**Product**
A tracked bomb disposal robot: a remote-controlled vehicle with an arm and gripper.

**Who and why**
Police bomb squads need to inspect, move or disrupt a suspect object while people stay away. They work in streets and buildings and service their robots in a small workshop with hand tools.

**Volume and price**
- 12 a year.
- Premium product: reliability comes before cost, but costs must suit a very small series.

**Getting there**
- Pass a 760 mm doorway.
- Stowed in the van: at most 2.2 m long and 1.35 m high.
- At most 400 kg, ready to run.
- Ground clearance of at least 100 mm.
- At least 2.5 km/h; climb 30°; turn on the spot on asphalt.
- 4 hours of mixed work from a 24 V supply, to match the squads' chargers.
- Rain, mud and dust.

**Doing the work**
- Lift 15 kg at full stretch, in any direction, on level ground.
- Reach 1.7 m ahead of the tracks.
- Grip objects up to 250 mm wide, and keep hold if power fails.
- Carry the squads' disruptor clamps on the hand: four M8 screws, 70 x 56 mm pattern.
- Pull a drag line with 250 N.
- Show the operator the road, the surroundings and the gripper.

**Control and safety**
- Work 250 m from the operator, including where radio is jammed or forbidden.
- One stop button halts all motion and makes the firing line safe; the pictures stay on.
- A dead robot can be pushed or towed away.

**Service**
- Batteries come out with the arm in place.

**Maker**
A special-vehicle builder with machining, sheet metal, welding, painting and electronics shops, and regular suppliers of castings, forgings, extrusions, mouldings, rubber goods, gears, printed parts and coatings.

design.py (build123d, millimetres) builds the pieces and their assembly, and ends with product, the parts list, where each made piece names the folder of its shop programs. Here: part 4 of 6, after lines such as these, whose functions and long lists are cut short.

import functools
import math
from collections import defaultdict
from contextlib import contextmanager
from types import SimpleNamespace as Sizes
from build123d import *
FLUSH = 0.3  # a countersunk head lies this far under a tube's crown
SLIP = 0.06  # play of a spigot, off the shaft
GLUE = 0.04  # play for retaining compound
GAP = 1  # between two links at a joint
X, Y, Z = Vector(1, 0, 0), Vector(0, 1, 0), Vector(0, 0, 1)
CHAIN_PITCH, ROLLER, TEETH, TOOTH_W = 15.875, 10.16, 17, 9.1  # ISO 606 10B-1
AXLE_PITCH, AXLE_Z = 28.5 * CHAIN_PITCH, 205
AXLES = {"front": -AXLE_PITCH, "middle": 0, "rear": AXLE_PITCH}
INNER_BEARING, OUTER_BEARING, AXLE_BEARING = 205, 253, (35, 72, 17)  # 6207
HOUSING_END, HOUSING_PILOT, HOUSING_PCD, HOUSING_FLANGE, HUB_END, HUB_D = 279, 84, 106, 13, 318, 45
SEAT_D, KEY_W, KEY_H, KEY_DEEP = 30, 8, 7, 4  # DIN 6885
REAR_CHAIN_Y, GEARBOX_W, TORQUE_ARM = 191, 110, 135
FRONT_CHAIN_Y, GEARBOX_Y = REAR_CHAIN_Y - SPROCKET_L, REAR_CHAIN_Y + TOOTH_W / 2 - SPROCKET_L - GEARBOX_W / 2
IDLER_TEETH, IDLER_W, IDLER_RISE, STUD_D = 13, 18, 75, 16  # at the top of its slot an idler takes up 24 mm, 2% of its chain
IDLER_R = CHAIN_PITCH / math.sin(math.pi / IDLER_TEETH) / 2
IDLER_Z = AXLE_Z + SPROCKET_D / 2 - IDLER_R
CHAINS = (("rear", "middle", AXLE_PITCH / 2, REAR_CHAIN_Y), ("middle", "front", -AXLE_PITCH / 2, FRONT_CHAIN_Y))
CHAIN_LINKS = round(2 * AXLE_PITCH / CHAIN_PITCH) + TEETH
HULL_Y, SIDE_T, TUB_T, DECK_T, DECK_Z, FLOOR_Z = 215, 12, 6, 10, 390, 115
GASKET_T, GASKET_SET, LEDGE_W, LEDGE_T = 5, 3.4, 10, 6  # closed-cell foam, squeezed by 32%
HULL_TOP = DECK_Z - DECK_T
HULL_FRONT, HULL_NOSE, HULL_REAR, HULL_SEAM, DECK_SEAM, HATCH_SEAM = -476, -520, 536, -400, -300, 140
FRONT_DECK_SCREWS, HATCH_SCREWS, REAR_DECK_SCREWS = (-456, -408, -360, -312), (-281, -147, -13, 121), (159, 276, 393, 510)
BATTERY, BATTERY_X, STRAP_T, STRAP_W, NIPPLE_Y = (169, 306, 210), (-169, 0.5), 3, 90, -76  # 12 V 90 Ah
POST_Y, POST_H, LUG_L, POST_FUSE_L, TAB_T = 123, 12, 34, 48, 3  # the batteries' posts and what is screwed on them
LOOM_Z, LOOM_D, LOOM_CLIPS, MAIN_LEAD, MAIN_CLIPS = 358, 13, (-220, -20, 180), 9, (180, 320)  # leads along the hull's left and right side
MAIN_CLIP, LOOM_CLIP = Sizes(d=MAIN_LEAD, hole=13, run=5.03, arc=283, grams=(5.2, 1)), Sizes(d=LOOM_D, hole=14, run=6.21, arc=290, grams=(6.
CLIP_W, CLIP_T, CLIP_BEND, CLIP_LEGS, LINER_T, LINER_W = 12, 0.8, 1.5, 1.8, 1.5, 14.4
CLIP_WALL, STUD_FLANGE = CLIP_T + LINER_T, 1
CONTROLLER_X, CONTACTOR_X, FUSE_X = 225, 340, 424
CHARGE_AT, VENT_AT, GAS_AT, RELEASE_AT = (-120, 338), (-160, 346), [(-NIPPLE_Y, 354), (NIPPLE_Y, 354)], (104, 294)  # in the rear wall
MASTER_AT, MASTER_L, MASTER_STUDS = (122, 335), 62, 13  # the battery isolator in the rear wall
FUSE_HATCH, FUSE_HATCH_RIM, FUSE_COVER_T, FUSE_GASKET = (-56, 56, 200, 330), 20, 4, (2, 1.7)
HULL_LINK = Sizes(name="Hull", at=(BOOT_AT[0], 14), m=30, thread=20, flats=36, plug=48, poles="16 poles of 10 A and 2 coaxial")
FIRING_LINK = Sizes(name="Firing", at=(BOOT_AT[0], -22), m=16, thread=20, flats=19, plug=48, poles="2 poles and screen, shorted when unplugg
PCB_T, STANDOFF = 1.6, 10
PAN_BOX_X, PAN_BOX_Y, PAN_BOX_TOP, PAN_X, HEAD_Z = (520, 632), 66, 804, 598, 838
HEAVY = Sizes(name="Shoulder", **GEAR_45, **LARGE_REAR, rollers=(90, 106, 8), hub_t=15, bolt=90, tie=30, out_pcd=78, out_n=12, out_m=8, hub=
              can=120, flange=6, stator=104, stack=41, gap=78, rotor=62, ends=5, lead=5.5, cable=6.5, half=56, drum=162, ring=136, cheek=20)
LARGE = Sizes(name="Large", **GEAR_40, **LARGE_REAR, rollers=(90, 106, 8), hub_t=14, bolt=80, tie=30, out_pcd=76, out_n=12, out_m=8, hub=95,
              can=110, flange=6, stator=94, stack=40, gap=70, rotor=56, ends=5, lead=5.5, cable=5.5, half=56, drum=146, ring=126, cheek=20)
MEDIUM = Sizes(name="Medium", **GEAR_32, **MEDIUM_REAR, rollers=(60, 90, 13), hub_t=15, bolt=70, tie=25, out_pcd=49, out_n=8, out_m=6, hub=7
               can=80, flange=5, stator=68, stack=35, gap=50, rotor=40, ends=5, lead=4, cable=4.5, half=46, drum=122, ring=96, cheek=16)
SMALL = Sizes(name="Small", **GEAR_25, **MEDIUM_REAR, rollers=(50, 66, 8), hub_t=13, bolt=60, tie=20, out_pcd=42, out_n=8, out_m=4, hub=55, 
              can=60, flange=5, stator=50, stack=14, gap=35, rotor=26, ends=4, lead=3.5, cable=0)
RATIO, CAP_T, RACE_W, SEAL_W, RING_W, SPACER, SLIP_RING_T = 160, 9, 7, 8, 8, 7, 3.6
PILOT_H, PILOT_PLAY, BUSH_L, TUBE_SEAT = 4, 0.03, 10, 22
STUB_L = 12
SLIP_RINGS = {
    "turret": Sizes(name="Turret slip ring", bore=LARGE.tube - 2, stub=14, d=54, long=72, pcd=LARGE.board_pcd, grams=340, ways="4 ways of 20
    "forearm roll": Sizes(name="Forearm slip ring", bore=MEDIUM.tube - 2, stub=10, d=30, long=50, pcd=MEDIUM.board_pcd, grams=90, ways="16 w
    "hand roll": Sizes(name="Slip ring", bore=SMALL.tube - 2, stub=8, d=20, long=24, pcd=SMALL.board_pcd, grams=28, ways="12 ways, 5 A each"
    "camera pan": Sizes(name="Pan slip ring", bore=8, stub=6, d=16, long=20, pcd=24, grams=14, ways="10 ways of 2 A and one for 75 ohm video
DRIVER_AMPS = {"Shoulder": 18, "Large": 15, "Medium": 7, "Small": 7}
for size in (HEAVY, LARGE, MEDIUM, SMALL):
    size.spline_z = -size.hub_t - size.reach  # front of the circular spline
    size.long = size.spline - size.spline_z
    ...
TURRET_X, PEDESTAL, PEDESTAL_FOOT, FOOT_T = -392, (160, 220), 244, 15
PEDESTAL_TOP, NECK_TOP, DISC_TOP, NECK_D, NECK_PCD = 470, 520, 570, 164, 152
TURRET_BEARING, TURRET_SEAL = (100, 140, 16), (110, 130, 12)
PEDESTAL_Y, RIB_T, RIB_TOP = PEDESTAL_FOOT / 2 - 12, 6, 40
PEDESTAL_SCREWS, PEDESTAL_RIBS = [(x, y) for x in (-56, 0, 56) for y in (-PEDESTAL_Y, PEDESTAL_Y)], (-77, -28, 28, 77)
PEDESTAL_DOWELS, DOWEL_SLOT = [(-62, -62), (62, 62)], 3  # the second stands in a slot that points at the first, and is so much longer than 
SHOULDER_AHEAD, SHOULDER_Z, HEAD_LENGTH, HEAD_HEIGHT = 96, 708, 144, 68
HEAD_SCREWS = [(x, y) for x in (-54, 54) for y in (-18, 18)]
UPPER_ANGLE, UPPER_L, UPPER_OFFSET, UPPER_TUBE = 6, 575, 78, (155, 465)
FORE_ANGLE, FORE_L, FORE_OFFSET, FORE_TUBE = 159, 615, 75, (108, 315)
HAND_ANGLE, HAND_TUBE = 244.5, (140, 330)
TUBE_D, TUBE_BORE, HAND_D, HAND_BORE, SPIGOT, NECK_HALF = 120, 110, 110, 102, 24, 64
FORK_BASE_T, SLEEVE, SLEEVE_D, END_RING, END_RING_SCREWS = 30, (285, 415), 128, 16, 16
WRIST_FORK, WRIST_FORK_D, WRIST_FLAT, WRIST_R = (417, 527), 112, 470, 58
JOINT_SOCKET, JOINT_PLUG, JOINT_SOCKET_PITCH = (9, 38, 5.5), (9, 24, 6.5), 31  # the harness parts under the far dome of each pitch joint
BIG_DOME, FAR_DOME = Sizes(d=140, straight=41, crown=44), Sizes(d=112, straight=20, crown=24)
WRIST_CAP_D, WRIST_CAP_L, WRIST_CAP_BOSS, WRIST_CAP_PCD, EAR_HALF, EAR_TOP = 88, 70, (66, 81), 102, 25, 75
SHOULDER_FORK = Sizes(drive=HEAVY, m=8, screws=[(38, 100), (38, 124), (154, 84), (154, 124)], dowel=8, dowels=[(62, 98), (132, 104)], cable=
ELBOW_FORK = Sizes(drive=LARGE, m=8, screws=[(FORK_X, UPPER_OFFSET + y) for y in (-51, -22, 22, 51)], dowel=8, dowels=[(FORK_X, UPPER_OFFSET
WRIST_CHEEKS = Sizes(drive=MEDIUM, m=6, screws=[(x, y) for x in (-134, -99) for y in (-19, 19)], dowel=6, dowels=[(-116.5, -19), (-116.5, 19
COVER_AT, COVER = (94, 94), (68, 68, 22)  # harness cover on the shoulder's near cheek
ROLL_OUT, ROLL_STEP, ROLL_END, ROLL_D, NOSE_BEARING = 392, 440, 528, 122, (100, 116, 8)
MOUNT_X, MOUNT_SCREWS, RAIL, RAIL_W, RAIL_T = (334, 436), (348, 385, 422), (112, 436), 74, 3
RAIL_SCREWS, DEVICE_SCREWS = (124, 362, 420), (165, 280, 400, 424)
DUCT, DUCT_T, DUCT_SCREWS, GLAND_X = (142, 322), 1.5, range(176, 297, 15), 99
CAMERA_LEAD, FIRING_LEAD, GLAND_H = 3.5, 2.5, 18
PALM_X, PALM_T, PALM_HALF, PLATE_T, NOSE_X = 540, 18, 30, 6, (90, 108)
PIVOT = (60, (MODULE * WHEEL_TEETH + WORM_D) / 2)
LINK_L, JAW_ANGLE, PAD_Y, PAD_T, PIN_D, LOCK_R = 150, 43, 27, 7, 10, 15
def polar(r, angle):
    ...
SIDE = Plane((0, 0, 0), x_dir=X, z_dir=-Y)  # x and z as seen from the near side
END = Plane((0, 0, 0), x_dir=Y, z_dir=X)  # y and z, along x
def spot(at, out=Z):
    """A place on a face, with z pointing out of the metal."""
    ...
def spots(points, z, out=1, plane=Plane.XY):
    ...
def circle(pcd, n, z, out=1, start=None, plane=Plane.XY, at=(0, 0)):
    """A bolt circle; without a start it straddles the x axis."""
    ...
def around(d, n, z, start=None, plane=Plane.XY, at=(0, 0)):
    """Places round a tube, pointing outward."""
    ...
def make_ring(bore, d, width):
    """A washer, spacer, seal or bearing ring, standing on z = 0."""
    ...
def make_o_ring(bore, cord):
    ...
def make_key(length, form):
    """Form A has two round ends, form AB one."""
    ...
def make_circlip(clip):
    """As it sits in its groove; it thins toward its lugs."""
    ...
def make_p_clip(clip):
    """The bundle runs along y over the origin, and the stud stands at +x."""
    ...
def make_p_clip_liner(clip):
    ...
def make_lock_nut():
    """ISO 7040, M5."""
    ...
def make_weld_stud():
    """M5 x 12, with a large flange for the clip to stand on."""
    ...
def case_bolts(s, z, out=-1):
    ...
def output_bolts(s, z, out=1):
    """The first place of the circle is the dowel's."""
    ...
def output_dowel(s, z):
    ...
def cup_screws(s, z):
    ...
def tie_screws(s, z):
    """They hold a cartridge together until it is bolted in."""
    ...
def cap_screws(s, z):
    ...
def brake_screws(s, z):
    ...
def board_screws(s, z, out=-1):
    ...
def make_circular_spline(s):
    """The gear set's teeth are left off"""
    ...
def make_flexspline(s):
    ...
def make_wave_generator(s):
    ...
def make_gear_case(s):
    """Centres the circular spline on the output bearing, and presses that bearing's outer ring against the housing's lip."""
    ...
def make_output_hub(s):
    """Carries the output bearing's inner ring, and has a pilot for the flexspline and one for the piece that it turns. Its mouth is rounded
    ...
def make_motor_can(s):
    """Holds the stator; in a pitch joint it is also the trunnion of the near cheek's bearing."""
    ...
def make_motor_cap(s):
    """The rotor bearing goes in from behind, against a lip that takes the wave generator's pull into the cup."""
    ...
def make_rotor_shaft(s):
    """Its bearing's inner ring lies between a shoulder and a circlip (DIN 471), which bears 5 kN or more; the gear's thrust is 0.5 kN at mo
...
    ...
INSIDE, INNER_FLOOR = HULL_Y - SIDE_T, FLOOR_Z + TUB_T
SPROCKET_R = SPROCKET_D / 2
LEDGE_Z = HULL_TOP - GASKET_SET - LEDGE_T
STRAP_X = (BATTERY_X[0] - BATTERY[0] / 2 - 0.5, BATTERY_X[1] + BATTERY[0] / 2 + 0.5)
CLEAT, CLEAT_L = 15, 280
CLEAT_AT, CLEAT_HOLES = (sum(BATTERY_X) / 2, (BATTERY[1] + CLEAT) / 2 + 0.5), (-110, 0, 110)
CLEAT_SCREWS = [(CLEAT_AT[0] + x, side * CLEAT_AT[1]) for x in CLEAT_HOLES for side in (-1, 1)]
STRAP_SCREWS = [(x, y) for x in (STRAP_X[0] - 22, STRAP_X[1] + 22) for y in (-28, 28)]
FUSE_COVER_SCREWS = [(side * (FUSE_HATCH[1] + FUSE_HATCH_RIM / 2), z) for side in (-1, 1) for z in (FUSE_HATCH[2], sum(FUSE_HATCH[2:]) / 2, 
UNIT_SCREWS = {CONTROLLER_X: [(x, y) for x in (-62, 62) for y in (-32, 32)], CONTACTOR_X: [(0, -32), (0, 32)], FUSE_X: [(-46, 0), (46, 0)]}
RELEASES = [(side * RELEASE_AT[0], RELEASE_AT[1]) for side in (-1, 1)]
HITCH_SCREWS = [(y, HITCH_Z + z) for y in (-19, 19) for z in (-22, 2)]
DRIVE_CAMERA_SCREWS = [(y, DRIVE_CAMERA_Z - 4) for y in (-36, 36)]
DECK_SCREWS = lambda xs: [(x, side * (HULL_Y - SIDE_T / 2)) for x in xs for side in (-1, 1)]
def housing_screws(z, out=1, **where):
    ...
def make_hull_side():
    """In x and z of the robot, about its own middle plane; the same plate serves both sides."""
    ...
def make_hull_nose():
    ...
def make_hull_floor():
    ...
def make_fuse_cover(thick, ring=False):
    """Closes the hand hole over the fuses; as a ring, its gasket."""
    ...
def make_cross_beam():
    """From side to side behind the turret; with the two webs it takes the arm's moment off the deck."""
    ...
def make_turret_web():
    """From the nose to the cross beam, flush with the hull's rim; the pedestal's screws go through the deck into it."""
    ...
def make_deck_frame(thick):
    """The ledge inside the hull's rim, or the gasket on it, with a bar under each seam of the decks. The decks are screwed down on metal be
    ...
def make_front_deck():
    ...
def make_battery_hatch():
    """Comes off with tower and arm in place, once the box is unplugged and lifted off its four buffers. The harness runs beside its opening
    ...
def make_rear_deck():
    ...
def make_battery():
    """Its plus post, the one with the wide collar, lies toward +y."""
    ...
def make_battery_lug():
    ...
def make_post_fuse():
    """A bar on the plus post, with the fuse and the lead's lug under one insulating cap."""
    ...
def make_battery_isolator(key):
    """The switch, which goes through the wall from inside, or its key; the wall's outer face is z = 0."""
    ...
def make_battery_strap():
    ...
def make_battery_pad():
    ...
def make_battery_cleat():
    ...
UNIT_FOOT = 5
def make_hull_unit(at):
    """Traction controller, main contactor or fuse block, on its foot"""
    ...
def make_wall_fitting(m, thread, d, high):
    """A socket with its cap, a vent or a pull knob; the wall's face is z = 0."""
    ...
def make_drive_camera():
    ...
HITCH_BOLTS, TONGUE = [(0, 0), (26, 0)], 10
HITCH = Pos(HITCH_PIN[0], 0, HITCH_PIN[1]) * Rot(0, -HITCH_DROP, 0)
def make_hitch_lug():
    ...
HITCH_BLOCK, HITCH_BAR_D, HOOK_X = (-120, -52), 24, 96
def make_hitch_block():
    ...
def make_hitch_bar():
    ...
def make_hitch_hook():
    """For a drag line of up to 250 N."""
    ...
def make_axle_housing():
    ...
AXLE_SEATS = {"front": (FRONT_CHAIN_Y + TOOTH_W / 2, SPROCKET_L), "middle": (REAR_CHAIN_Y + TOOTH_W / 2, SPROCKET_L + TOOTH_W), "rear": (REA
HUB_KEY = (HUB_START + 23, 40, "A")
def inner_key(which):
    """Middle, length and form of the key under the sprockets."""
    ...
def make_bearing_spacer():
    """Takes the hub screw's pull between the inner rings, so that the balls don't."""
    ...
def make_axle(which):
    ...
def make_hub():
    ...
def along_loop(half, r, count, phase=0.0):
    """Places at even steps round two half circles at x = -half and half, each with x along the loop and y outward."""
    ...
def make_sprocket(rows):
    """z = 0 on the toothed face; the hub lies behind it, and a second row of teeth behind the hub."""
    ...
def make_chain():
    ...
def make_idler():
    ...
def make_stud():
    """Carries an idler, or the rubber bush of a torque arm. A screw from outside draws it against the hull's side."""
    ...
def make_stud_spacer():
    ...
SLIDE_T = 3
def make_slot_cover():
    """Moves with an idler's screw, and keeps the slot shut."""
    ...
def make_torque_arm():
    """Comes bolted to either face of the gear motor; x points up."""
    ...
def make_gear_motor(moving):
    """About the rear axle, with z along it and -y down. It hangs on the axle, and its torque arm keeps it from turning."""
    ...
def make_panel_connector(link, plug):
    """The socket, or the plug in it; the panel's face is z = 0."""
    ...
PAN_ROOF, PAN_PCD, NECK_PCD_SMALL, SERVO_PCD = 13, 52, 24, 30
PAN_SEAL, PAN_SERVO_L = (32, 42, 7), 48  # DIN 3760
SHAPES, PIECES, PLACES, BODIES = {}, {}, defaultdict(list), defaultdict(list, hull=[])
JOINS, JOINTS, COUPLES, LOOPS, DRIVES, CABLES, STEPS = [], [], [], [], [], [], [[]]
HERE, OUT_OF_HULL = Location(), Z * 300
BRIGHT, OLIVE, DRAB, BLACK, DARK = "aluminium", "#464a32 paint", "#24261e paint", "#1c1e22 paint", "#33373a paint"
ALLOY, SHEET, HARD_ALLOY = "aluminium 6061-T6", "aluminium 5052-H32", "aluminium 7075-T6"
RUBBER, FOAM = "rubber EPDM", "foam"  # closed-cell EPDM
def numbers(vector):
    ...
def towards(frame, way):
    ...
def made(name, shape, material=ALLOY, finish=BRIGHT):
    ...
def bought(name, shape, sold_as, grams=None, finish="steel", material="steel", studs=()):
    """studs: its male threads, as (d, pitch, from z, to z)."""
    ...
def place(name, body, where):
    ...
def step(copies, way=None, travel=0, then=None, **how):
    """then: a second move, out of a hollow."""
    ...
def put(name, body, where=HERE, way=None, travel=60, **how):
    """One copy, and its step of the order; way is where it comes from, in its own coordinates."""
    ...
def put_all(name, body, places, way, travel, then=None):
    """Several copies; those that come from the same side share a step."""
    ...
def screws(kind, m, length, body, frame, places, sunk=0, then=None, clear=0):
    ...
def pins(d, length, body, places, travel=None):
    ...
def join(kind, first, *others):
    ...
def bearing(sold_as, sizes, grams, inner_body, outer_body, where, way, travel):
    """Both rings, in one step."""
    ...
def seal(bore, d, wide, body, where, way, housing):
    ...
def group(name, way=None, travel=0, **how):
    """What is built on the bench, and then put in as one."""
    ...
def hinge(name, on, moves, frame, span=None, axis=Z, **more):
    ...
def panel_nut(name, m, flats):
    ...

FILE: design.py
def fit_in_wall(name, shape, sold_as, finish, m, thread, flats, where, wall):
    """A fitting with its own sealing washer, and its nut behind the wall."""
    put(bought(name, shape, sold_as, 2 * m, finish, "PA6", [(m, 1.5, 0, -thread)]), "hull", where, Z, 50)
    put(panel_nut(name, m, flats), "hull", where * Pos(0, 0, -wall - 5), -Z, 45)


def fit_socket(link, where, wall):
    fit_in_wall(link.name + " socket", make_panel_connector(link, False), f"keyed push-pull connector M{link.m}, IP68, {link.poles}", "black plastic", link.m, link.thread, link.flats, where, wall)


def fit_plug(link, travel):
    socket = link.name + " socket"
    put(bought(link.name + " plug", make_panel_connector(link, True), PIECES[socket]["bought"], 2 * link.m, "black plastic", "PA6"), "hull", PLACES[socket][0], Z, travel)


def fit_gland(name, m, flats, leads, body, where):
    sold_as = f"cable gland M{m} x 1.5, IP68, with an insert for {' and '.join(f'{d:g}' for d, _ in leads)} mm"
    put(bought(name, make_gland(m, flats, 6, leads), sold_as, 6, "black plastic", "PA6", [(m, 1.5, 0, -6)]), body, where, Z, 10)


def fit_slip_ring(ring, where, fixed, turning, shaft):
    """A silicone sleeve couples its stub to the hollow shaft."""
    squeeze = (ring.bore - ring.stub) / 10
    sizes, sold_as = (ring.stub - squeeze, ring.bore + squeeze, STUB_L - 2), "slip ring capsule with flange, " + ring.ways
    sleeve = put(bought(ring.name + " sleeve", make_ring(*sizes), "silicone sleeve {:g} x {:g} x {:g}".format(*sizes), 1, "red rubber", "silicone"), turning, where, -Z, 14)
    rotor = place(bought(ring.name + " rotor", make_slip_ring(ring, True), sold_as, round(0.04 * ring.grams), "black plastic", "plastic"), turning, where)
    case = place(bought(ring.name + " body", make_slip_ring(ring, False), sold_as, round(0.96 * ring.grams), "black plastic", "plastic"), fixed, where)
    step([rotor, case], towards(where, -Z), 45)
    join("press", sleeve, shaft, rotor)


def spacer_sleeve(name, length):
    return bought(name, make_ring(3.2, 6, length), f"spacer sleeve 6 x 3.2 x {length}, aluminium", round(0.055 * length, 1), BRIGHT, "aluminium")


def put_o_ring(groove, body, frame, way, travel):
    bore, middle, _ = groove
    put(bought(f"O-ring {bore:g}", make_o_ring(bore, 2), f"ORING {bore:g}x2"), body, frame * Pos(0, 0, middle), way, travel)


def drive(joint, by, rated, peak, speed, brake=True):
    DRIVES.append({"joint": joint, "by": list(by), "rated": rated, "peak": peak, "speed": speed, "brake": brake})


def pitch_frame(at, angle):
    """x along a link that rises at that angle, z along its joint's axis."""
    x, z = polar(1, angle)
    return Location(Plane(at, x_dir=(x, 0, z), z_dir=Y))


ALONG = Location(END)  # turns a piece's z along a link's x
FLIP = Rot(180, 0, 0)
TURRET = Pos(TURRET_X, 0, PEDESTAL_TOP - LARGE.lip)
SHOULDER = pitch_frame((TURRET_X - SHOULDER_AHEAD, 0, SHOULDER_Z), 0)
UPPER = pitch_frame(SHOULDER.position, UPPER_ANGLE)
ELBOW = UPPER * Pos(UPPER_L, -UPPER_OFFSET)
FORE = pitch_frame(ELBOW.position, FORE_ANGLE)
FORE_AXIS = FORE * Pos(0, FORE_OFFSET)
WRIST = FORE_AXIS * Pos(FORE_L, 0)
HAND = pitch_frame(WRIST.position, HAND_ANGLE)
PALM = HAND * Pos(PALM_X, 0) * Rot(-90, 0, 0)
HEAD = Pos(PAN_X, 0, HEAD_Z)
PAN_RING = Pos(PAN_X, 0, PAN_BOX_TOP - PAN_ROOF - PAN_SERVO_L + 0.6)
CARTRIDGES = {}  # joint: frame, size, fixed body, turning body
# Motors: rated torque, N m an ampere, grams. Their windings and the brakes' springs are made to order
# With 15 kg at full stretch the shoulder bears 780 N m, the elbow 430 and the wrist 192, each less than its rated torque.
# The forearm roll's crossed roller bearing is then tilted with 260 N m; it bears 900 (24 kN static on a 74 mm circle).
# A brake grips both faces of its disc, and slips at 1040 or 256 N m on the joint: more than these loads, less than the gear's momentary torque.
MOTORS = {"Shoulder": (7.1, 0.56, 1450), "Large": (5.4, 0.5, 1150), "Medium": (2, 0.38, 650), "Small": (0.42, 0.15, 165)}
EFFICIENCY = {"Shoulder": 0.7, "Large": 0.7, "Medium": 0.7, "Small": 0.55}


def cartridge(joint, s, frame, fixed, turning, speed, output_at=None):
    """Builds a drive, and bolts it into its housing from behind. Gear case, circular spline and stator belong to the body fixed, hub and flexspline to turning."""
    (average, peak, momentary), (torque, per_amp, motor_grams), (bore, race, wide) = s.torques, MOTORS[s.name], s.rollers
    rotor, small = joint + " rotor", LARGE if s.board == LARGE.board else MEDIUM
    gears = f"strain wave gear set, cup type, size {s.gear}, {RATIO} to 1, {average} N m average, {peak} N m peak, {momentary} N m momentary"
    motor = f"frameless torque motor {s.stator} x {s.stack}, 24 V, {torque} N m, {per_amp} N m/A, Hall sensors"
    brake = f"spring-applied friction brake {s.holds} N m, 24 V 11 W, hollow, {s.brake} x {s.brake_t}"
    back, rear, out = -Z, frame * Pos(0, 0, s.brake_z - small.brake_z), output_at or frame
    with group(joint + " drive", towards(frame, back), s.long + 80):
        with group(joint + " output"):
            hub = put(made(s.name + " output hub", make_output_hub(s), HARD_ALLOY), turning, out)
            join("press", hub, *pins(s.out_m, 2 * s.out_m + 4, turning, [out * where for where in output_dowel(s, -s.out_m - 2)]))
            if joint == "turret":
                join("glue", hub, put(made("Turret spacer", make_turret_spacer(), HARD_ALLOY), turning, out, Z, 40))
            else:
                rollers = bearing(f"crossed roller bearing {bore} x {race} x {wide}", s.rollers, round(0.0052 * (race ** 2 - bore ** 2) * wide, -1), turning, fixed, frame * Pos(0, 0, -wide), Z, 30)
            case = put(made(s.name + " gear case", make_gear_case(s)), fixed, frame, back, 30)
            if joint != "turret":
                join("glue", rollers[0], hub), join("glue", rollers[1], case)
        cup = put(bought(s.name + " flexspline", make_flexspline(s), gears, round(0.14 * s.gear_grams)), turning, out, back, s.long)
        screws("Cap", s.cup_m, 16 if s is SMALL else 20, turning, out, cup_screws(s, -s.hub_t - s.floor), clear=s.long)
        put(bought(s.name + " circular spline", make_circular_spline(s), gears, round(0.48 * s.gear_grams), "grey steel"), fixed, frame, back, s.spline + 10)
        tube = put(made(s.name + " cable tube", make_cable_tube(s), "aluminium 6063-T6"), turning, frame, back, s.long + 10)
        with group(joint + " motor", towards(frame, back), 10 - s.end_z):  # it slides over the tube, and its wave generator into the cup, by hand
            with group(joint + " stator"):
                can = put(made(s.name + " motor can", make_motor_can(s)), fixed, frame)
                stator = put(bought(s.name + " stator", make_stator(s), motor, round(0.7 * motor_grams), "copper"), fixed, frame, back, s.stack + 22)
            with group(joint + " cap", towards(frame, back), 10):
                cap = put(made(s.name + " motor cap", make_motor_cap(s)), fixed, frame)
                inner, outer = bearing(f"deep groove ball bearing {s.journal} x {s.race} x {RACE_W} 2RS", (s.journal, s.race, RACE_W), s.journal, rotor, fixed, frame * Pos(0, 0, s.race_z), back, 14)
            screws("Cap", 3, 12 if s is SMALL else 16, fixed, frame, cap_screws(s, s.brake_z), s.cap_sunk)
            with group(rotor, towards(frame, Z), 110):  # pressed into the bearing, whose inner ring stands on a sleeve
                wave = put(bought(s.name + " wave generator", make_wave_generator(s), gears, round(0.38 * s.gear_grams)), rotor, frame)  # flat on the press's table
                shaft = put(made(s.name + " rotor shaft", make_rotor_shaft(s), HARD_ALLOY), rotor, frame, back, 20)
                bush = put(bought(small.name + " tube bush", make_ring(s.tube + SLIP, s.bush, BUSH_L), f"wrapped bush {s.tube} x {s.bush} x {BUSH_L}, PTFE lined", s.tube / 4), rotor, frame * Pos(0, 0, s.board_z + 2), back, 12)
                magnets = put(bought(s.name + " rotor", make_ring(s.rotor, s.gap - 1.2, s.stack), motor, round(0.3 * motor_grams), "nickel"), rotor, frame * Pos(0, 0, s.stack_z - s.stack), back, s.stack + 50)
            clip = bought(f"Circlip {s.journal}", make_circlip(s.clip), f"shaft circlip DIN 471 {s.journal} x {s.clip.t}, groove {s.clip.groove} x {s.clip.width}", s.clip.grams, "blackened steel", "spring steel")
            PIECES[clip]["flexible"] = True
            put(clip, rotor, frame * Pos(0, 0, s.race_z - s.clip.width), back, 40)
        screws("Cap", 3, s.tie, fixed, frame, tie_screws(s, -s.long - s.flange), clear=60)
        coil = place(bought(small.name + " brake", make_brake(small), brake, round(0.85 * s.brake_grams), "black steel"), fixed, rear)
        lining = place(bought(small.name + " brake disc", make_brake_disc(small), brake, round(0.09 * s.brake_grams)), rotor, rear)
        carrier = place(bought(small.name + " brake hub", make_brake_hub(small), brake, round(0.06 * s.brake_grams)), rotor, rear)
        step([coil, lining, carrier], towards(frame, back), 45)
        screws("Cap", s.brake_m, s.brake_bolt, fixed, frame, brake_screws(s, s.brake_z - s.brake_t))
        fast = put(bought(small.name + " rotor magnet ring", make_ring(s.journal - 0.46, s.journal + 8, 4), f"magnetic encoder ring {s.journal + 8} mm, incremental", 9, "black"), rotor, frame * Pos(0, 0, s.board_z + 2), back, 18)
        slow = put(bought(small.name + " output magnet ring", make_ring(s.tube + GLUE, s.magnet, 4), f"magnetic encoder ring {s.magnet} mm, absolute", 7, "black"), turning, frame * Pos(0, 0, s.board_z - PCB_T - 4.6), back, 10)
    screws("Cap", s.m, s.bolt, fixed, frame, case_bolts(s, -s.long - s.flange), clear=110)
    spacer, ring = spacer_sleeve("Board spacer", SPACER), SLIP_RINGS.get(joint)
    put_all(spacer, fixed, [frame * where for where in board_screws(s, s.board_z + SPACER)], Z, 90)
    put(made(small.name + " driver board", make_driver_board(small), "FR4", "green"), fixed, frame * Pos(0, 0, s.board_z) * FLIP, Z, 80)
    if ring:
        put_all(spacer, fixed, [frame * where for where in board_screws(s, s.board_z - PCB_T)], Z, 20)
        fit_slip_ring(ring, frame * Pos(0, 0, s.end_z), fixed, turning, tube)
    screws("Cap", 3, 25 if ring else 14, fixed, frame, board_screws(s, s.end_z - SLIP_RING_T if ring else s.board_z - PCB_T), clear=60)
    join("press", shaft, wave, inner, bush), join("glue", outer, cap), join("glue", tube, hub)  # the wave generator goes on with retaining compound too, which holds it in the cold
    join("glue", shaft, magnets, carrier, fast), join("glue", stator, can), join("glue", slow, tube)
    hinge(rotor, fixed, rotor, frame)
    sense = 1 if joint in ("elbow", "wrist") else -1  # these two count their angle against the output's
    COUPLES.append({"follows": rotor, "drive": joint, "ratio": sense * RATIO, "between": [wave, cup], "unit": True})
    gain = RATIO * EFFICIENCY[s.name]
    drive(joint, (stator, magnets), min(average, math.floor(torque * gain)), min(peak, math.floor(per_amp * DRIVER_AMPS[s.name] * gain)), speed)
    CARTRIDGES[joint] = (frame, s, fixed, turning)
    return can


def fit_knuckle(joint, name, shape, s, frame, fork, body, fork_body, speed, groove=0):
    """A knuckle with its drive and its seal; the cable's groove is turned toward the link."""
    root = put(made(name, shape), body, frame)
    face = Pos(0, 0, s.half - s.lip)
    can = cartridge(joint, s, frame * face * Rot(0, 0, groove), body, fork_body, speed, fork * face)
    seal(s.hub, s.seal, SEAL_W, body, frame * Pos(0, 0, s.half - SEAL_W - 0.5), Z, root)
    return can


def fit_joint_connector(fork, body, frame):
    rise, sold_as = socket_rise(fork), "latching rectangular connector with power, signal and coaxial contacts"
    put_all(spacer_sleeve(f"Socket spacer {rise}", rise), body, [frame * where for where in socket_screws(0)], Z, 25)
    put(bought("Joint socket", make_joint_connector(False), sold_as, 8, "black plastic", "plastic"), body, frame * Pos(0, 0, rise), Z, 20)
    screws("Cap", 3, rise + 10, body, frame, socket_screws(rise + JOINT_SOCKET[2]))
    put(bought("Joint plug", make_joint_connector(True), sold_as, 8, "black plastic", "plastic"), body, frame * Pos(0, 0, rise), Z, 20)


def fit_cheeks(name, make, fork, frame, body, link_body, base, can):
    """Closes a fork round its knuckle: dowels, the far cheek on the reducer's output, the near one on the trunnion, and the domes."""
    s = fork.drive
    sides = {True: frame * Pos(0, 0, s.half + GAP), False: frame * FLIP * Pos(0, 0, s.half + GAP)}
    for far, where in sides.items():
        flip = lambda points: [(x, y if far else -y) for x, y in points]
        join("press", base, *pins(fork.dowel, 20, body, [where * Pos(x, y, -10) for x, y in flip(fork.dowels)], 14))
        if far:
            with group(name + " far cheek", towards(where, Z), 24):
                plate = put(made(f"{name} far cheek", make(True)), body, where)
                join("glue", plate, put(made(f"{name} channel cover", make_channel_cover(fork), RUBBER, "black rubber"), body, where * Location(channel_way(fork)), -Z, 20))
            screws("Cap", s.out_m, 30 if s is MEDIUM else 40, body, where, output_bolts(s, s.cheek - 8))
            fit_joint_connector(fork, body, where * socket_seat(fork))
        else:
            with group(name + " near cheek", towards(where, Z), 90):
                plate = put(made(f"{name} near cheek", make(False)), body, where)
                inner, outer = bearing(f"thin section bearing {s.can} x {s.ring} x {RING_W}, sealed", (s.can, s.ring, RING_W), 1.2 * s.can, link_body, body, where, -Z, 20)
                put_o_ring(collar_groove(s), body, where, -Z, 10)
            join("glue", outer, plate), join("glue", inner, can)
        screws("Cap", fork.m, 25 if fork.m > 6 else 16, body, where, spots(flip(fork.screws), s.cheek), fork.m + 0.5)
        top, dome = where * Pos(0, 0, s.cheek), FAR_DOME if s is MEDIUM else BIG_DOME
        if dome is BIG_DOME or far:
            put_o_ring(ring_groove(dome, s), body, where, Z, 60)
            put(made("Joint dome" if dome is BIG_DOME else "Wrist dome", make_dome(dome), "aluminium 3003-H14"), body, top, Z, 70)
            screws("Button", 4, 8, body, top, dome_screws(dome.d, 0))
        else:
            put(made("Wrist cap", make_wrist_cap()), body, top, Z, 60)
            screws("Cap", 3, 8, body, top, circle(WRIST_CAP_PCD, 6, 6), 3.2)


def clip_places(clip, side, xs):
    """Where the studs for a run of P-clips stand on the inside of a hull side."""
    return [Location(Plane((x, side * INSIDE, LOOM_Z - clip.hole), x_dir=Z, z_dir=Y * -side)) for x in xs]


CLIP_RUNS = {-1: (LOOM_CLIP, clip_places(LOOM_CLIP, -1, LOOM_CLIPS)), 1: (MAIN_CLIP, clip_places(MAIN_CLIP, 1, MAIN_CLIPS))}
# The front battery is turned end for end, so that its plus post faces the rear one's minus post.
BATTERIES = [Pos(BATTERY_X[0], 0, INNER_FLOOR) * Rot(0, 0, 180), Pos(BATTERY_X[1], 0, INNER_FLOOR)]
(FRONT_MINUS, FRONT_PLUS), (REAR_MINUS, REAR_PLUS) = ([(where * Pos(0, pole * POST_Y, BATTERY[2] + POST_H)).position for pole in (-1, 1)] for where in BATTERIES)


def build_hull():
    with group("hull"):
        floor = put(made("Hull floor", make_hull_floor(), SHEET, DRAB), "hull")
        nose = put(made("Hull nose", make_hull_nose(), SHEET, DRAB), "hull", HERE, -X, 30)
        ledge = put(made("Deck ledge", make_deck_frame(LEDGE_T), SHEET, DRAB), "hull", Pos(0, 0, LEDGE_Z), Z, 20)
        beam = put(made("Cross beam", make_cross_beam(), ALLOY, DRAB), "hull", Pos(DECK_SEAM, 0), Y, 420)
        for side in (-1, 1):
            join("weld", put(made("Turret web", make_turret_web(), ALLOY, DRAB), "hull", Pos(0, side * PEDESTAL_Y), -Z, 12, then=Y * side * 120), nose, beam)
        stud = bought("Weld stud", make_weld_stud(), "short-cycle weld stud M5 x 12 with a flange of 9, aluminium AlMg3", 0.6, BRIGHT, SHEET, [(5, 0.8, 2, 12)])
        for side, (_, places) in CLIP_RUNS.items():  # MIG fillet welds, unbroken
            plate = put(made("Hull side", make_hull_side(), SHEET, DRAB), "hull", Pos(0, side * (HULL_Y - SIDE_T / 2)), Y * side, 30)
            join("weld", plate, floor, nose, ledge, beam, *put_all(stud, "hull", places, Z, 40, OUT_OF_HULL))
        join("weld", floor, nose), join("weld", ledge, floor, nose)
    put_all(made("Battery cleat", make_battery_cleat(), "aluminium 6063-T6"), "hull", [Pos(CLEAT_AT[0], side * CLEAT_AT[1], INNER_FLOOR) for side in (-1, 1)], Z, 280)
    screws("Cap", 5, 20, "hull", HERE, spots(CLEAT_SCREWS, INNER_FLOOR + CLEAT), clear=260)
    put(made("Hitch lug", make_hitch_lug(), ALLOY, BLACK), "hull", HERE, -X, 30)
    screws("Cap", 8, 20, "hull", HERE, spots(HITCH_SCREWS, HULL_NOSE + TUB_T, 1, END), then=OUT_OF_HULL, clear=60)
    with group("hitch", towards(HITCH, -X), 80):
        tongue = put(made("Hitch block", make_hitch_block(), HARD_ALLOY, "#9aa39a paint"), "hull", HITCH)
        axis = HITCH * Location(Plane((HITCH_BLOCK[0], 0, 0), x_dir=Z, z_dir=-X))
        bar = put(made("Hitch bar", make_hitch_bar(), "stainless steel 304", "stainless steel"), "hull", axis, Z, 30)
        join("press", tongue, *pins(6, 30, "hull", [HITCH * Pos(HITCH_BLOCK[0] + 13, 0, -15)], 36))
        join("weld", bar, put(made("Hitch hook", make_hitch_hook(), "stainless steel 304", "stainless steel"), "hull", axis * Pos(4, 0, HOOK_X - 8), -X, 20))
    screws("Cap", 8, 45, "hull", HITCH, spots(HITCH_BOLTS, 28, 1, SIDE), 8.5)
    put(bought("Drive camera", make_drive_camera(), "drive camera with four LED lamps, 12 V 8 W, IP67", 380, BLACK, "aluminium"), "hull", HERE, -X, 30)
    screws("Cap", 6, 16, "hull", HERE, spots(DRIVE_CAMERA_SCREWS, HULL_FRONT + TUB_T, 1, END), then=OUT_OF_HULL, clear=12)


SIDES = {"left": -1, "right": 1}
AXLE_FRAMES = {(side, which): Location(Plane((x, 0, AXLE_Z), x_dir=X, z_dir=Y * way)) for side, way in SIDES.items() for which, x in AXLES.items()}
TYRES = {}


def put_key(body, frame, middle, length, form):
    name = bought(f"Key {length}", make_key(length, form), f"parallel key DIN6885 {form} {KEY_W} x {KEY_H} x {length}, steel C45", round(0.42 * length))
    return put(name, body, frame * Location(Plane((SEAT_D / 2 - KEY_DEEP, 0, middle), x_dir=Z, z_dir=X)), Z, 10)


def close_axle(side, which):
    """The washer and the screw that hold what sits on an axle's inner end."""
    body, frame, (shoulder, long) = f"{side} {which} wheel", AXLE_FRAMES[side, which], AXLE_SEATS[which]
    face, upward = shoulder - long - 3, OUT_OF_HULL - X * (AXLES[which] / 4)
    put(bought("Axle washer", make_ring(8.4, 36, 3), "heavy washer 8.4 x 36 x 3, zinc steel", 22), body, frame * Pos(0, 0, face), -Z, 10, then=upward)
    screws("Hex", 8, 16, body, frame, [spot((0, 0, face), -Z)], then=upward)


def put_spacer(frame, y, way=-Z):
    if y == REAR_CHAIN_Y:
        name = bought("Stud washer", make_ring(16.5, 36, 3), "heavy washer 16.5 x 36 x 3, stainless", 19, "stainless steel")
    else:
        name = made("Stud spacer", make_stud_spacer(), "stainless steel 304", "stainless steel")
    where = frame * Pos(0, 0, y + IDLER_W / 2)
    put(name, "hull", where, path=[numbers(towards(where, way) * 60), numbers(towards(where, -Z) * 40), numbers(OUT_OF_HULL)])


def fit_stud(frame, y, under_head):
    put(made("Stud", make_stud(), "alloy steel 42CrMo4", "blackened steel"), "hull", frame * Pos(0, 0, y), -Z, 24, then=OUT_OF_HULL)
    screws("Hex", 10, 35 if y == REAR_CHAIN_Y else 55, "hull", frame, [spot((0, 0, HULL_Y + under_head))], clear=60)

def build_drive_train():
    sprockets = {}
    for (side, which), frame in AXLE_FRAMES.items():
        body, (shoulder, long) = f"{side} {which} wheel", AXLE_SEATS[which]
        upward = OUT_OF_HULL - X * (AXLES[which] / 4)
        with group(body + " axle", towards(frame, Z), 140):
            housing = put(made("Axle housing", make_axle_housing(), ALLOY, BLACK), "hull", frame)
            put_bearing = lambda z, way: bearing("deep groove ball bearing 6207 2RS, 35 x 72 x 17", AXLE_BEARING, 290, body, "hull", frame * Pos(0, 0, z), way, 30)
            rings = [put_bearing(INNER_BEARING, -Z)]
            put(made("Bearing spacer", make_bearing_spacer(), "steel C45", "steel"), body, frame * Pos(0, 0, INNER_BEARING + AXLE_BEARING[2]), Z, 60)
            rings.append(put_bearing(OUTER_BEARING, Z))
            axle = put(made(which.capitalize() + " axle", make_axle(which), "alloy steel 42CrMo4", "blackened steel"), body, frame, -Z, 120)
            seal(HUB_D, AXLE_BEARING[1], SEAL_W, "hull", frame * Pos(0, 0, HOUSING_END - SEAL_W), Z, housing)
            join("press", axle, *(inner for inner, _ in rings))
            for *at, form in (HUB_KEY, inner_key(which)):  # a key in an open keyway gets retaining compound
                join("press" if form == "A" else "glue", axle, put_key(body, frame, *at, form))
            join("press", housing, *(outer for _, outer in rings))
        screws("Cap", 8, 25, "hull", frame, housing_screws(HULL_Y + HOUSING_FLANGE), clear=80)
        put(made("Hub", make_hub(), "steel C45", OLIVE), body, frame, Z, 55)
        put(bought("Hub washer", make_ring(10.5, 36, 4), "heavy washer 10.5 x 36 x 4, stainless", 29, "stainless steel"), body, frame * Pos(0, 0, HUB_END), Z, 10)
        screws("Cap", 10, 20, body, frame, [spot((0, 0, HUB_END + 4))])
        name, rows = ("Double sprocket", 2) if which == "middle" else ("Sprocket", 1)
        bought(name, make_sprocket(rows), f"{name.lower()} 10B-1, {TEETH} teeth, bore {SEAT_D}, keyway {KEY_W}, hardened teeth", 210 + 310 * rows)
        sprockets[side, which] = put(name, body, frame * Pos(0, 0, shoulder), -Z, long + 4, then=upward)
        if which != "rear":
            close_axle(side, which)
        hinge(body, "hull", body, Pos(frame.position), axis=-Y)
    for side, way in SIDES.items():
        upright = lambda x, z: Location(Plane((x, 0, z), x_dir=Z, z_dir=Y * way))
        for first, second, x, y in CHAINS:
            frame, run = upright(x, IDLER_Z), Location(Plane((x, way * y, AXLE_Z), x_dir=X, z_dir=Y * way * x))
            rollers = [(run * p).position for p in along_loop(AXLE_PITCH / 2, SPROCKET_R, CHAIN_LINKS)]
            roller = min((p.X - x for p in rollers if p.Z > AXLE_Z), key=abs)
            put_spacer(frame, y)
            idler = bought("Idler sprocket", make_idler(), f"idler sprocket 10B-1, {IDLER_TEETH} teeth, with sealed bearing, bore {STUD_D}", 240)
            put(idler, "hull", frame * Pos(0, 0, y) * Rot(0, 0, way * math.degrees(roller / IDLER_R)), -Z, 30, then=OUT_OF_HULL)
            put(made("Slot cover", make_slot_cover(), "stainless steel 304", DRAB), "hull", frame * Pos(0, 0, HULL_Y), Z, 120)
            fit_stud(frame, y, SLIDE_T)
            chain = put(bought("Chain", make_chain(), f"roller chain 10B-1, simplex, {CHAIN_LINKS} pitches", 15 * CHAIN_LINKS), "hull", run, in_place="threaded")
            COUPLES.append({"follows": f"{side} {second} wheel", "drive": f"{side} {first} wheel", "between": [sprockets[side, second], sprockets[side, first]], "belt": chain})
        sold_as = "shaft-mounted right-angle gear motor 24 V, 1100 W, 65 to 1, 46 rpm, hollow shaft 30, with rubber-bushed torque arm, brake, hand release and encoder"
        frame, eye = Pos(AXLE_PITCH, way * GEARBOX_Y, AXLE_Z) * Location(SIDE), upright(AXLE_PITCH, AXLE_Z + TORQUE_ARM)
        case = place(bought("Gear motor", make_gear_motor(False), sold_as, 14500, "grey paint", "cast aluminium and steel"), "hull", frame)
        output = place(bought("Gear motor output", make_gear_motor(True), sold_as, 1000), f"{side} rear wheel", frame)
        arm = place(bought("Torque arm", make_torque_arm(), sold_as, 600, "zinc steel"), "hull", upright(AXLE_PITCH, AXLE_Z))
        step([case, output, arm], path=[[0, -way * (GEARBOX_W + 6), 0], [-400, 0, 0], numbers(OUT_OF_HULL)])
        close_axle(side, "rear")
        put_spacer(eye, FRONT_CHAIN_Y, Y * -way)
        fit_stud(eye, FRONT_CHAIN_Y, 0)
        drive(f"{side} rear wheel", (case, output), 209, 315, 276)


def build_supply():
    units = {CONTROLLER_X: ("Traction controller", "two-channel motor controller 24 V, 2 x 80 A, CAN, with brake outputs", 650), CONTACTOR_X: ("Main contactor", "sealed contactor 24 V coil, 200 A", 430),
             FUSE_X: ("Fuse block", "covered fuse block 32 V in two sections, with fuses of 175, 20 and 15 A and of 3 x 20, 3 x 7.5 and 5 A, a negative bar and terminals", 420)}
    for x, (name, sold_as, grams) in units.items():
        frame = Pos(x, 0, INNER_FLOOR)
        put(bought(name, make_hull_unit(x), sold_as, grams, "black plastic", "plastic"), "hull", frame, Z, 280)
        screws("Cap", 5, 10, "hull", frame, spots(UNIT_SCREWS[x], UNIT_FOOT), clear=270)
    name = bought("Battery", make_battery(), "sealed lead-acid battery 12 V 90 Ah, M8 posts, with central degassing and a hose elbow", 27500, "dark grey plastic", "ABS and lead")
    put_all(name, "hull", BATTERIES, Z, 280)
    with group("battery strap", Z, 280):
        strap = put(made("Battery strap", make_battery_strap(), SHEET), "hull", Pos(0, 0, INNER_FLOOR))
        pads = [Pos(x, 0, INNER_FLOOR + BATTERY[2] + GASKET_SET - GASKET_T) for x in (STRAP_X[0] + 26, STRAP_X[1] - 26)]
        join("glue", strap, *put_all(made("Battery pad", make_battery_pad(), FOAM, "black rubber"), "hull", pads, -Z, 220))
    screws("Cap", 5, 8, "hull", HERE, spots(STRAP_SCREWS, INNER_FLOOR + STRAP_T), clear=270)
    lug = bought("Battery lug", make_battery_lug(), "insulated crimp lug 25 mm2, M8", 18, "black plastic", "copper")
    put_all(lug, "hull", [Pos(FRONT_MINUS), Pos(FRONT_PLUS), Pos(REAR_MINUS) * Rot(0, 0, 180)], Z, 50)
    put(bought("Post fuse", make_post_fuse(), "battery terminal fuse 225 A, 58 V, breaks 5 kA at 32 V, on its M8 bar with cap", 110, "red plastic", "copper and PA6"), "hull", Pos(REAR_PLUS), Z, 50)
    screws("Hex", 8, 12, "hull", HERE, [spot(post + Z * TAB_T) for post in (FRONT_MINUS, FRONT_PLUS, REAR_MINUS, REAR_PLUS)], clear=40)
    washer, nut = bought("Washer M5", make_ring(5.3, 10, 1), "ISO7089 M5"), bought("Lock nut M5", make_lock_nut(), "ISO7040 M5")
    for clip, places in CLIP_RUNS.values():
        sold_as = f"P-clip {clip.d} mm, band {CLIP_W} wide, rubber-lined steel, M5"
        band = bought(f"P-clip {clip.d}", make_p_clip(clip), sold_as, clip.grams[0], "zinc steel", "zinc steel")
        liner = bought(f"P-clip {clip.d} liner", make_p_clip_liner(clip), sold_as, clip.grams[1], "black rubber", "rubber")
        for where in places:
            step([place(name, "hull", where * Pos(clip.hole, 0, STUD_FLANGE) * Rot(0, 0, 180)) for name in (band, liner)], towards(where, Z), 40, OUT_OF_HULL)
        for name, z in ((washer, CLIP_LEGS), (nut, CLIP_LEGS + 1)):
            put_all(name, "hull", [where * Pos(0, 0, STUD_FLANGE + z) for where in places], Z, 40, OUT_OF_HULL)
    # A slave battery on the charging socket works the arm; with both knobs pulled the dead robot can be pushed or towed.
    for name, sold_as, (m, thread, d, high), flats, places in (
            ("Charging socket", "charging socket 24 V 20 A, two poles, M22, with screw cap, IP67", (22, 24, 32, 16), 27, [CHARGE_AT]),
            ("Hull vent", "membrane breather vent M12, IP67", (12, 12, 17, 6), 17, [VENT_AT]),
            ("Gas outlet", "bulkhead hose outlet M12 with flame arrester", (12, 24, 17, 10), 17, GAS_AT),
            ("Release knob", "turn-to-lock pull knob M12 with Bowden cable, 30 stroke, sealed", (12, 24, 28, 24), 17, RELEASES)):
        for where in spots(places, HULL_REAR, 1, END):
            fit_in_wall(name, make_wall_fitting(m, thread, d, high), sold_as, "black plastic", m, thread, flats, where, TUB_T)
    sold_as, where = "sealed battery isolator 32 V 250 A, M22 stem, M10 studs, with removable key", Pos(HULL_REAR, *MASTER_AT) * ALONG
    put(bought("Battery isolator", make_battery_isolator(False), sold_as, 260, "black plastic", "PA6", [(22, 1.5, -TUB_T, 14)]), "hull", where, -Z, 40, then=OUT_OF_HULL)
    put(panel_nut("Battery isolator", 22, 27), "hull", where, Z, 20)
    put(bought("Battery isolator key", make_battery_isolator(True), sold_as, 10, "red plastic", "PA6"), "hull", where, Z, 20)
    (free, fitted), wall = FUSE_GASKET, Pos(HULL_REAR, 0) * ALONG
    with group("fuse cover", X, 20):
        cover = put(made("Fuse cover", make_fuse_cover(FUSE_COVER_T), SHEET, DRAB), "hull", wall * Pos(0, 0, fitted))
        join("glue", cover, put(made("Fuse cover gasket", make_fuse_cover(free, True), RUBBER, "black rubber"), "hull", wall * Pos(0, 0, fitted - free), -Z, 10))
    screws("Button", 5, 12, "hull", wall, spots(FUSE_COVER_SCREWS, fitted + FUSE_COVER_T))
    put(made("Deck gasket", make_deck_frame(GASKET_T), FOAM, "black rubber"), "hull", Pos(0, 0, HULL_TOP - GASKET_SET), Z, 20)
    decks = []
    for name, shape, xs in (("Front deck", make_front_deck(), FRONT_DECK_SCREWS), ("Battery hatch", make_battery_hatch(), HATCH_SCREWS), ("Rear deck", make_rear_deck(), REAR_DECK_SCREWS)):
        if xs is REAR_DECK_SCREWS:
            with group("rear deck", Z, 30):
                put(made(name, shape, ALLOY, DRAB), "hull", Pos(0, 0, HULL_TOP))
                for link in (HULL_LINK, FIRING_LINK):
                    fit_socket(link, Pos(*link.at, DECK_Z), DECK_T)
        else:
            decks.append(put(made(name, shape, ALLOY, DRAB), "hull", Pos(0, 0, HULL_TOP), Z, 30))
        screws("Button", 6, 20, "hull", HERE, spots(DECK_SCREWS(xs), DECK_Z))
    join("press", decks[0], *pins(8, 20, "hull", [Pos(TURRET_X + x, y, HULL_TOP) for x, y in PEDESTAL_DOWELS]))


def build_turret():
    base, s = Pos(TURRET_X, 0, DECK_Z), LARGE
    with group("pedestal", Z, 200):
        put(made("Pedestal", make_pedestal()), "hull", base)
        cartridge("turret", s, TURRET, "hull", "turret", 15)
    screws("Cap", 10, 45, "hull", base, spots(PEDESTAL_SCREWS, FOOT_T))
    neck_at = Pos(TURRET_X, 0, PEDESTAL_TOP)
    with group("turret neck", Z, 20):
        neck = put(made("Turret neck", make_turret_neck()), "hull", neck_at)
        inner, outer = bearing("crossed roller bearing 100 x 140 x 16, 48.6 kN", TURRET_BEARING, 830, "turret", "hull", neck_at * Pos(0, 0, 4), -Z, 24)
        join("glue", outer, neck)
        seal(*TURRET_SEAL, "hull", Pos(TURRET_X, 0, NECK_TOP - TURRET_SEAL[2]), Z, neck)
    screws("Cap", 5, 50, "hull", neck_at, circle(NECK_PCD, 8, NECK_TOP - PEDESTAL_TOP), 8)
    join("glue", inner, put(made("Turret disc", make_turret_disc()), "turret", TURRET, Z, 70))
    screws("Cap", s.out_m, 25, "turret", TURRET, output_bolts(s, DISC_FLOOR))
    head = put(made("Turret head", make_turret_head()), "turret", Pos(TURRET_X, 0, DISC_TOP), Z, 20)
    screws("Cap", 10, 50, "turret", Pos(TURRET_X, 0, DISC_TOP), spots(HEAD_SCREWS, HEAD_GRIP))
    hinge("turret", "hull", "turret", TURRET, (-200, 200))
    return head


ELBOW_GROOVE = 60


def build_arm(head):
    along = lambda frame, x: frame * Pos(x, 0) * ALONG
    with group("upper arm", Z, 60):
        can = fit_knuckle("shoulder", "Shoulder knuckle", make_shoulder_knuckle(), HEAVY, UPPER, SHOULDER, "upper arm", "turret", 10)
        put(made("Upper tube", make_upper_tube()), "upper arm", along(UPPER, UPPER_TUBE[0]), Z, 30)
        base_at = UPPER * Pos(UPPER_TUBE[1], 0)
        base = put(made("Elbow fork base", make_elbow_fork_base()), "upper arm", base_at, X, 30)
        screws("Flat", 5, 12, "upper arm", UPPER, tube_screws(TUBE_D, UPPER_TUBE[0] + SPIGOT / 2) + tube_screws(TUBE_D, UPPER_TUBE[1] - SPIGOT / 2), FLUSH)
        rest = base_at * Location(SIDE) * Pos(0, 0, NECK_HALF)
        put(made("Rest plate", make_rest_plate()), "upper arm", rest, Z, 20)
        screws("Flat", 5, 16, "upper arm", rest, spots(REST_SCREWS, REST_T))
        put(bought("Rest buffer", make_rest_buffer(), f"rubber stop buffer 38 x {REST_H}, M8 stud", 45, "black rubber", "rubber", [(8, 1.25, 0, 1 - REST_T)]), "upper arm", rest * Pos(REST_BUFFER, 0, REST_T), Z, 12)
    fit_cheeks("Shoulder", make_shoulder_cheek, SHOULDER_FORK, SHOULDER, "turret", "upper arm", head, can)
    cover = SHOULDER * FLIP * Pos(COVER_AT[0], -COVER_AT[1], LARGE.half + GAP + LARGE.cheek)
    put(made("Harness cover", make_harness_cover()), "turret", cover, Z, 30)
    screws("Cap", 4, 25, "turret", cover, spots(COVER_SCREWS, COVER[2]), 4.5)
    hinge("shoulder", "turret", "upper arm", UPPER, (-UPPER_ANGLE, 215 - UPPER_ANGLE), -Z)

    with group("forearm", towards(UPPER, (0.6, -0.8, 0)), 80):
        can = fit_knuckle("elbow", "Elbow knuckle", make_elbow_knuckle(), LARGE, FORE, ELBOW, "forearm", "upper arm", 12, ELBOW_GROOVE)
        put(made("Forearm tube", make_forearm_tube()), "forearm", along(FORE_AXIS, FORE_TUBE[0]), Z, 30)
        screws("Flat", 5, 12, "forearm", FORE_AXIS, tube_screws(TUBE_D, FORE_TUBE[0] + SPIGOT / 2), FLUSH)
        with group("forearm roll", towards(FORE, X), 130):
            put(made("Roll sleeve", make_roll_sleeve()), "forearm", along(FORE_AXIS, SLEEVE[0]))
            ring = put(made("Roll end ring", make_roll_end_ring()), "forearm", along(FORE_AXIS, SLEEVE[1] - END_RING), Z, 20)
            screws("Flat", 5, 20, "forearm", along(FORE_AXIS, 0), around(SLEEVE_D, END_RING_SCREWS, SLEEVE_SCREWS[1]), FLUSH)
            out = along(FORE_AXIS, FORE_OUT)
            cartridge("forearm roll", MEDIUM, out, "forearm", "wrist fork", 20)
            seal(MEDIUM.hub, MEDIUM.seal, SEAL_W, "forearm", along(FORE_AXIS, SLEEVE[1] - SEAL_W - 0.5), Z, ring)
            wrist_base = put(made("Wrist fork base", make_wrist_fork_base()), "wrist fork", out, Z, 24)
            screws("Cap", MEDIUM.out_m, 40, "wrist fork", out, output_bolts(MEDIUM, FORK_FLOOR))
            join("glue", wrist_base, put(made("Fork plug", make_fork_plug()), "wrist fork", along(FORE_AXIS, WRIST_FORK[1] - 6), Z, 10))  # set in silicone
        screws("Flat", 5, 10, "forearm", FORE_AXIS, tube_screws(SLEEVE_D, SLEEVE_SCREWS[0]), FLUSH)
    fit_cheeks("Elbow", make_elbow_cheek, ELBOW_FORK, ELBOW, "upper arm", "forearm", base, can)
    hinge("elbow", "upper arm", "forearm", FORE, (-25, 205))
    hinge("forearm roll", "forearm", "wrist fork", out, (-180, 180))

    with group("hand", towards(FORE, X), 60):
        can = fit_knuckle("wrist", "Wrist knuckle", make_wrist_knuckle(), MEDIUM, HAND, WRIST, "hand", "wrist fork", 15)
        put(made("Hand tube", make_hand_tube()), "hand", along(HAND, HAND_TUBE[0]), Z, 30)
        with group("hand roll", towards(HAND, X), 100):
            housing = put(made("Roll housing", make_roll_housing()), "hand", along(HAND, 0))
            out = along(HAND, ROLL_OUT)
            cartridge("hand roll", SMALL, out, "hand", "gripper", 45)
            inner, outer = bearing("thin section bearing 100 x 116 x 8, four-point, sealed, 9.4 kN", NOSE_BEARING, 130, "gripper", "hand", along(HAND, ROLL_END - NOSE_BEARING[2]), Z, 12)
            join("glue", outer, housing), join("glue", inner, put(made("Barrel", make_barrel()), "gripper", out, Z, 140))
            screws("Cap", SMALL.out_m, 25, "gripper", out, output_bolts(SMALL, BARREL_FLOOR))
        screws("Flat", 4, 10, "hand", HAND, tube_screws(HAND_D, HAND_TUBE[0] + SPIGOT / 2) + tube_screws(HAND_D, HAND_TUBE[1] - SPIGOT / 2), FLUSH)
        fit_hand_devices()
        build_gripper()
    fit_cheeks("Wrist", make_wrist_cheek, WRIST_CHEEKS, WRIST, "wrist fork", "hand", wrist_base, can)
    bend = HAND_ANGLE - FORE_ANGLE
    hinge("wrist", "wrist fork", "hand", HAND, (bend - 110, bend + 110))
    hinge("hand roll", "hand", "gripper", out)


def fit_hand_devices():
    put(made("Duct", make_duct(), SHEET, OLIVE), "hand", HAND, -Y, 80)
    for side, frame in ((1, HAND), (-1, HAND * FLIP)):
        face = HAND_D / 2 + DUCT_T
        put(made("Duct strip", make_duct_strip(), SHEET), "hand", HAND * Pos(0, 0, face if side > 0 else -face - 2), Z * side, 10)
        screws("Button", 4, 8, "hand", frame, spots([(x, 0) for x in DUCT_SCREWS], face + 2))
        put(made("Tool mount", make_tool_mount()), "hand", frame, Z, 30)
        screws("Cap", 5, 16, "hand", frame, spots([(x, 0) for x in MOUNT_SCREWS], MOUNT_TOP - 4))
        put_all(bought("Mount knob", make_knob(), "knurled thumb screw M6 x 7", 6, "black plastic", "PA6", [(6, 1, 0, -7)]), "hand", [frame * where for where in knob_spots(side)], Z, 10)
    put(bought("Firing terminals", make_firing_terminals(), "insulated pair of spring binding posts on a base", 35, "black plastic", "PA6"), "hand", HAND, -Y, 30)
    screws("Cap", 6, 16, "hand", HAND, knob_spots(-1, TERMINALS_T))
    fit_gland("Hand gland", 10, 14, [(CAMERA_LEAD, 0)], "hand", HAND * spot((GLAND_X, HAND_D / 2, 0), Y))
    put(made("Device rail", make_device_rail(), SHEET), "hand", HAND, Y, 20)
    screws("Flat", 5, 12, "hand", HAND, [spot((x, HAND_D / 2 + RAIL_T, 0), Y) for x in RAIL_SCREWS], -0.6)
    put(bought("Aiming unit", make_aiming_unit(), "laser aimer and range finder with offset optical head, 24 V 4 W", 620, "#c4c4c8 paint", "aluminium"), "hand", HAND, Y, 40)
    put(bought("Hand camera", make_hand_camera(), "colour camera with two LED lamps, 24 V 6 W, IP67", 420, BLACK, "aluminium"), "hand", HAND, Y, 40)
    for side in (-1, 1):
        screws("Cap", 4, 10, "hand", HAND, spots([(x, HAND_D / 2 + 19) for x in DEVICE_SCREWS], side * RAIL_W / 2, side))


JAW_SHUT, JAW_OPEN = (math.degrees(math.asin((half + PAD_Y - PIVOT[1]) / LINK_L)) for half in (0.05, 150))
